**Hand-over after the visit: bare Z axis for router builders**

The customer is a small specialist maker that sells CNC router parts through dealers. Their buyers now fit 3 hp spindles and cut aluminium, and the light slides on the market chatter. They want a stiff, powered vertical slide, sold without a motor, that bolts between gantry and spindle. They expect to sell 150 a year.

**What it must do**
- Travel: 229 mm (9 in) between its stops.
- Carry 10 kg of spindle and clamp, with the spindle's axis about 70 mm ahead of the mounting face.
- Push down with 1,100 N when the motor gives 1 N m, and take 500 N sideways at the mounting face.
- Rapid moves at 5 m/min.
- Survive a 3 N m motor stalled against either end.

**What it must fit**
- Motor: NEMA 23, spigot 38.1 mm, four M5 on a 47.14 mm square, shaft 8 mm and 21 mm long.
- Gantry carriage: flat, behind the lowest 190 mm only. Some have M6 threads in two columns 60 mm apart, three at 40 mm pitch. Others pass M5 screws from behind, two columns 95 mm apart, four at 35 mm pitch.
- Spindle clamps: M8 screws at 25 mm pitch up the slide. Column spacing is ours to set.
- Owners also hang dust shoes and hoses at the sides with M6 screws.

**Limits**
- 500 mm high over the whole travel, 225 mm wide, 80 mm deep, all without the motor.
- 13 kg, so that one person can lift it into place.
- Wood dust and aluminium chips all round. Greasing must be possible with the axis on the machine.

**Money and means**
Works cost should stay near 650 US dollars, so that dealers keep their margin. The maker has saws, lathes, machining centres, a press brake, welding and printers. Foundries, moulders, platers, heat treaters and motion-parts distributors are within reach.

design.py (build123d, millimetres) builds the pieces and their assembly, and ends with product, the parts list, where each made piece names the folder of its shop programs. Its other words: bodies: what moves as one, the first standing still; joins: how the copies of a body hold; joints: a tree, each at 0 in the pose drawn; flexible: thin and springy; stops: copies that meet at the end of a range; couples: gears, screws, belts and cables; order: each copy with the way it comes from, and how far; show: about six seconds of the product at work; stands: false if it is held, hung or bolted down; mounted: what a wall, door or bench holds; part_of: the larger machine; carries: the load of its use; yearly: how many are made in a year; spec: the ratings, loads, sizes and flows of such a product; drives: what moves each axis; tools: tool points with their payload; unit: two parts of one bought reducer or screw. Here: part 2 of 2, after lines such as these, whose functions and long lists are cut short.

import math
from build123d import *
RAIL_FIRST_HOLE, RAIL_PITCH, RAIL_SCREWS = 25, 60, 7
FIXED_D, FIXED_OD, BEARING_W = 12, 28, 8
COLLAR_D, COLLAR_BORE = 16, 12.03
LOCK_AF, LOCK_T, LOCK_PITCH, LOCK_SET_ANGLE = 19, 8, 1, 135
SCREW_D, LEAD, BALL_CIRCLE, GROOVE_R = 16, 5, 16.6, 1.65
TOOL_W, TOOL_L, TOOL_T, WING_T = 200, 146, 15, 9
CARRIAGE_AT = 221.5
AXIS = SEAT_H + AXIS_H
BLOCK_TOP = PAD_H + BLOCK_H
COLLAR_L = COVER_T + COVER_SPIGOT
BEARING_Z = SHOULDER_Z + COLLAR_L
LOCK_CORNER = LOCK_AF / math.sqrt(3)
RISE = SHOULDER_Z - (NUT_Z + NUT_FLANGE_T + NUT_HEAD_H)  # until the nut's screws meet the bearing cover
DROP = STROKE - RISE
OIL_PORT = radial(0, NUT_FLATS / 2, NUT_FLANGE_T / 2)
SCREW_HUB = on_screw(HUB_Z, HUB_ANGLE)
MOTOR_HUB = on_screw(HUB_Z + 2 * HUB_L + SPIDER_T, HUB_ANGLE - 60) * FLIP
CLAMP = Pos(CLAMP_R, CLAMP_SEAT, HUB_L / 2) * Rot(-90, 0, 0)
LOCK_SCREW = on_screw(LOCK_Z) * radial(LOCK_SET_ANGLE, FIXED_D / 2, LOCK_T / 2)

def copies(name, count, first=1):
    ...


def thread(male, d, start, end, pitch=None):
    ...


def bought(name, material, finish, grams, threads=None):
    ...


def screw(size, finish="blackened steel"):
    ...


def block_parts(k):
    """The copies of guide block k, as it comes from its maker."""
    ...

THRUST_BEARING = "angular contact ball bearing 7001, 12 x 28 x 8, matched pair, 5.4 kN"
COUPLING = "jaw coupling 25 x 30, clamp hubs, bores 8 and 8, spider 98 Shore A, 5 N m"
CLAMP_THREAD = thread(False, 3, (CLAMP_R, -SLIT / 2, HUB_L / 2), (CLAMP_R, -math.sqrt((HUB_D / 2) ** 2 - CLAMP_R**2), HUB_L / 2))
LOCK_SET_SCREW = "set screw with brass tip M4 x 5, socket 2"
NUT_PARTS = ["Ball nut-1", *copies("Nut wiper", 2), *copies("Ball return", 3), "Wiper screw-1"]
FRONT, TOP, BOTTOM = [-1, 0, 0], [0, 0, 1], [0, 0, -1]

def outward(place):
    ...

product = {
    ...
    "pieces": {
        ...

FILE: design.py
        "Thrust bearing outer ring": bought(THRUST_BEARING, "bearing steel", "ground steel", 15),
        "Thrust bearing inner ring": bought(THRUST_BEARING, "bearing steel", "ground steel", 7),
        "Floating bearing outer ring": {"bought": "BEARING 6000"},
        "Floating bearing inner ring": {"bought": "BEARING 6000"},
        "Shaft seal": bought("rotary shaft seal 16 x 24 x 4, type A, nbr", "rubber", "black rubber", 1.5),
        "Circlip": {**bought("shaft circlip DIN 471 10 x 1, groove 9.6 x 1.1", "spring steel", "blackened spring steel", 0.43), "flexible": True},
        "Screw hub": bought(COUPLING, "aluminium", "aluminium", 14, [CLAMP_THREAD]),
        "Motor hub": bought(COUPLING, "aluminium", "aluminium", 14, [CLAMP_THREAD]),
        "Spider": bought(COUPLING, "TPU", "#d8262a plastic", 2.4),
        "Collar": bought(f"bearing spacer {FIXED_D} x {COLLAR_D} x {COLLAR_L}, hardened and ground", "bearing steel", "ground steel", 5),
        "Lock nut": bought("bearing lock nut M12 x 1, hexagon 19, 8 thick, tapped M4 for a set screw", "steel", "blackened steel", 12, [
            thread(False, FIXED_D, (0, 0, 0), (0, 0, LOCK_T), LOCK_PITCH),
            thread(False, 4, (FIXED_D / 2, 0, LOCK_T / 2), (LOCK_CORNER, 0, LOCK_T / 2))]),
        "Lock screw": bought(LOCK_SET_SCREW, "steel, 45H", "black steel", 0.25, [thread(True, 4, (0, 0, 0.9), (0, 0, 5))]),
        "Lock screw tip": bought(LOCK_SET_SCREW, "brass", "brass", 0.05),
        "Nut screw": bought("low head cap screw DIN 7984 M5 x 20", "steel", "blackened steel", 4.3, [thread(True, 5, (0, 0, 0), (0, 0, -20))]),
        "Rail screw": screw("ISO4762 M6x25"),
        "Block screw": screw("ISO4762 M6x16"),
        "Support screw": screw("ISO4762 M6x40"),
        "Housing screw": screw("ISO4762 M5x20"),
        "Bracket screw": screw("ISO4762 M5x30", "zinc steel"),
        "Bearing block screw": screw("ISO4762 M5x40", "zinc steel"),
        "Cover screw": screw("ISO4762 M3x8"),
        "Clamp screw": screw("ISO4762 M3x10"),
    },
    "bodies": {
        "frame": ["Back plate-1"],
        "screw": ["Ball screw-1", *copies("Collar", 2), *copies("Thrust bearing inner ring", 2), "Lock nut-1", "Lock screw-1", "Lock screw tip-1", "Screw hub-1", "Spider-1", "Motor hub-1", *copies("Clamp screw", 2), "Floating bearing inner ring-1", "Circlip-1"],
        "carriage": ["Tool plate-1", *[c for k in range(1, 5) for c in block_parts(k)], *copies("Grease nipple", 4), *copies("Port plug", 4), *copies("Block screw", 16), *copies("Housing screw", 4), "Nut housing-1", *NUT_PARTS, "Nut nipple-1", *copies("Nut screw", 6)],
    },
    "joins": [
        *[[f"Rail cap-{k + 1}", f"Rail-{k // RAIL_SCREWS + 1}", "press"] for k in range(2 * RAIL_SCREWS)],
        ["Shaft seal-1", "Bearing cover-1", "press"],
        ["Shaft seal-2", "Motor bracket-1", "press"],
        ["Screw hub-1", "Ball screw-1", "clamp"],
    ],
    "joints": [
        {"name": "screw", "type": "hinge", "on": "frame", "moves": "screw", "at": [-AXIS, 0, BEARING_Z + BEARING_W], "axis": [0, 0, 1]},
        {"name": "z", "type": "slide", "on": "frame", "moves": "carriage", "at": [-BLOCK_TOP, 0, CARRIAGE_AT], "axis": [0, 0, 1], "range": [-DROP, RISE]},
    ],
    # The screw drives the slide; the couple is listed from the slide, which has the range
    "couples": [{"follows": "screw", "drive": "z", "ratio": -360 / LEAD, "between": ["Ball screw-1", "Ball nut-1"], "unit": True}],
    "stops": [
        {"joint": "z", "at": RISE, "between": ["Nut screw-2", "Bearing cover-1"]},
        {"joint": "z", "at": -DROP, "between": ["Nut housing-1", "Back plate-1"]},
    ],
    # A bare axis: motor, brake, home switch and their cables belong to the router.
    # The ball screw doesn't lock itself: that motor or its brake holds carriage and spindle, with 0.11 N m.
    "drives": [],
    "tools": [{"on": "Tool plate-1", "at": [-BLOCK_TOP - TOOL_T, 0, CARRIAGE_AT], "payload_kg": 10}],
    # Cap screws are class 10.9 or better, each tightened at its step: M6 to 10 N m, M5 to 7 (the low heads to 4.5),
    # M3 to 1.3. All but the coupling's take medium thread locker.
    "order": [
        {"put": ["Back plate-1"]},
        {"put": copies("Rail", 2), "from": FRONT, "travel": 30},
        {"put": copies("Rail screw", 14), "from": FRONT, "travel": 40},
        {"put": copies("Rail cap", 14), "from": FRONT, "travel": 10},
        *[step for k in range(1, 5) for step in (
            {"group": f"block {k}", "steps": [
                {"put": block_parts(k)},
                {"put": [f"Port plug-{k}"], "from": TOP if k % 2 else BOTTOM, "travel": 10},
                {"put": [f"Grease nipple-{k}"], "from": BOTTOM if k % 2 else TOP, "travel": 10},
            ]},
            {"put": [f"@block {k}"], "from": TOP, "travel": 290},
        )],
        {"group": "cover", "steps": [
            {"put": ["Bearing cover-1"]},
            {"put": ["Shaft seal-1"], "from": TOP, "travel": 10},
        ]},
        {"group": "bracket", "steps": [
            {"put": ["Motor bracket-1"]},
            {"put": ["Shaft seal-2"], "from": BOTTOM, "travel": 30},
            {"put": ["Thrust bearing outer ring-2", "Thrust bearing inner ring-2"], "from": BOTTOM, "travel": 25},
            {"put": ["Thrust bearing outer ring-1", "Thrust bearing inner ring-1"], "from": BOTTOM, "travel": 20},
            {"put": ["@cover"], "from": BOTTOM, "travel": 10},
            {"put": copies("Cover screw", 4), "from": BOTTOM, "travel": 15},
        ]},
        {"group": "drive", "steps": [
            {"put": ["Ball screw-1", *NUT_PARTS]},
            {"put": ["Nut nipple-1"], "from": outward(OIL_PORT), "travel": 10},
            {"put": ["Nut housing-1"], "from": BOTTOM, "travel": 245},
            {"put": copies("Nut screw", 6), "from": TOP, "travel": 25},
            {"put": ["Collar-1"], "from": TOP, "travel": 70},
            {"put": ["@bracket"], "from": TOP, "travel": 70},
            {"put": ["Collar-2"], "from": TOP, "travel": 80},
            # 10 N m with a deep socket through the motor flange, against a key in the screw's lower end
            {"put": ["Lock nut-1"], "from": TOP, "travel": 70},
            {"put": ["Lock screw-1", "Lock screw tip-1"], "from": outward(LOCK_SCREW), "travel": 40},
            {"group": "coupling", "steps": [
                {"put": ["Screw hub-1", "Spider-1", "Motor hub-1"]},
                {"put": ["Clamp screw-2"], "from": outward(MOTOR_HUB * CLAMP), "travel": 20},
            ]},
            {"put": ["@coupling"], "from": TOP, "travel": 60},
            {"put": ["Clamp screw-1"], "from": outward(SCREW_HUB * CLAMP), "travel": 40},
            {"put": ["Floating bearing outer ring-1", "Floating bearing inner ring-1"], "from": BOTTOM, "travel": 15},
            {"put": ["Circlip-1"], "from": BOTTOM, "travel": 10},
        ]},
        {"put": ["@drive"], "from": FRONT, "travel": 70},
        {"put": [*copies("Bearing block screw", 4), *copies("Bracket screw", 2)], "from": FRONT, "travel": 55},
        {"put": ["Lower support-1"], "from": BOTTOM, "travel": 25},  # along its seat, over the bearing
        {"put": copies("Support screw", 2), "from": FRONT, "travel": 55},
        {"put": ["Tool plate-1"], "from": FRONT, "travel": 30},
        {"put": copies("Block screw", 16), "from": FRONT, "travel": 30},
        {"put": copies("Housing screw", 4), "from": FRONT, "travel": 35},
    ],
    "show": [
        {"move": {"z": RISE - 3}, "seconds": 1.2},  # up to home
        {"move": {"z": -90}, "seconds": 2},  # rapid down to the work
        {"move": {"z": -DROP + 3}, "seconds": 1.5, "steady": True},  # plunge at feed
        {"move": {"z": 0}, "seconds": 1.5},  # retract
    ],
    "carries": [{"on": ["Tool plate-1"], "newtons": 100}],
    "spec": {
        "grams": 11700,
        "mates": [["Motor bracket-1", "NEMA 23"]],
        "loads": [
            {"on": "Tool plate-1", "newtons": 500, "way": [0, 1, 0]},  # a heavy side cut
            {"on": "Tool plate-1", "newtons": 1100, "way": [0, 0, 1]},  # the screw's thrust at 1 N m
            {"joint": "z", "newtons": 3500},  # a 3 N m motor stalled on a stop
        ],
    },
}
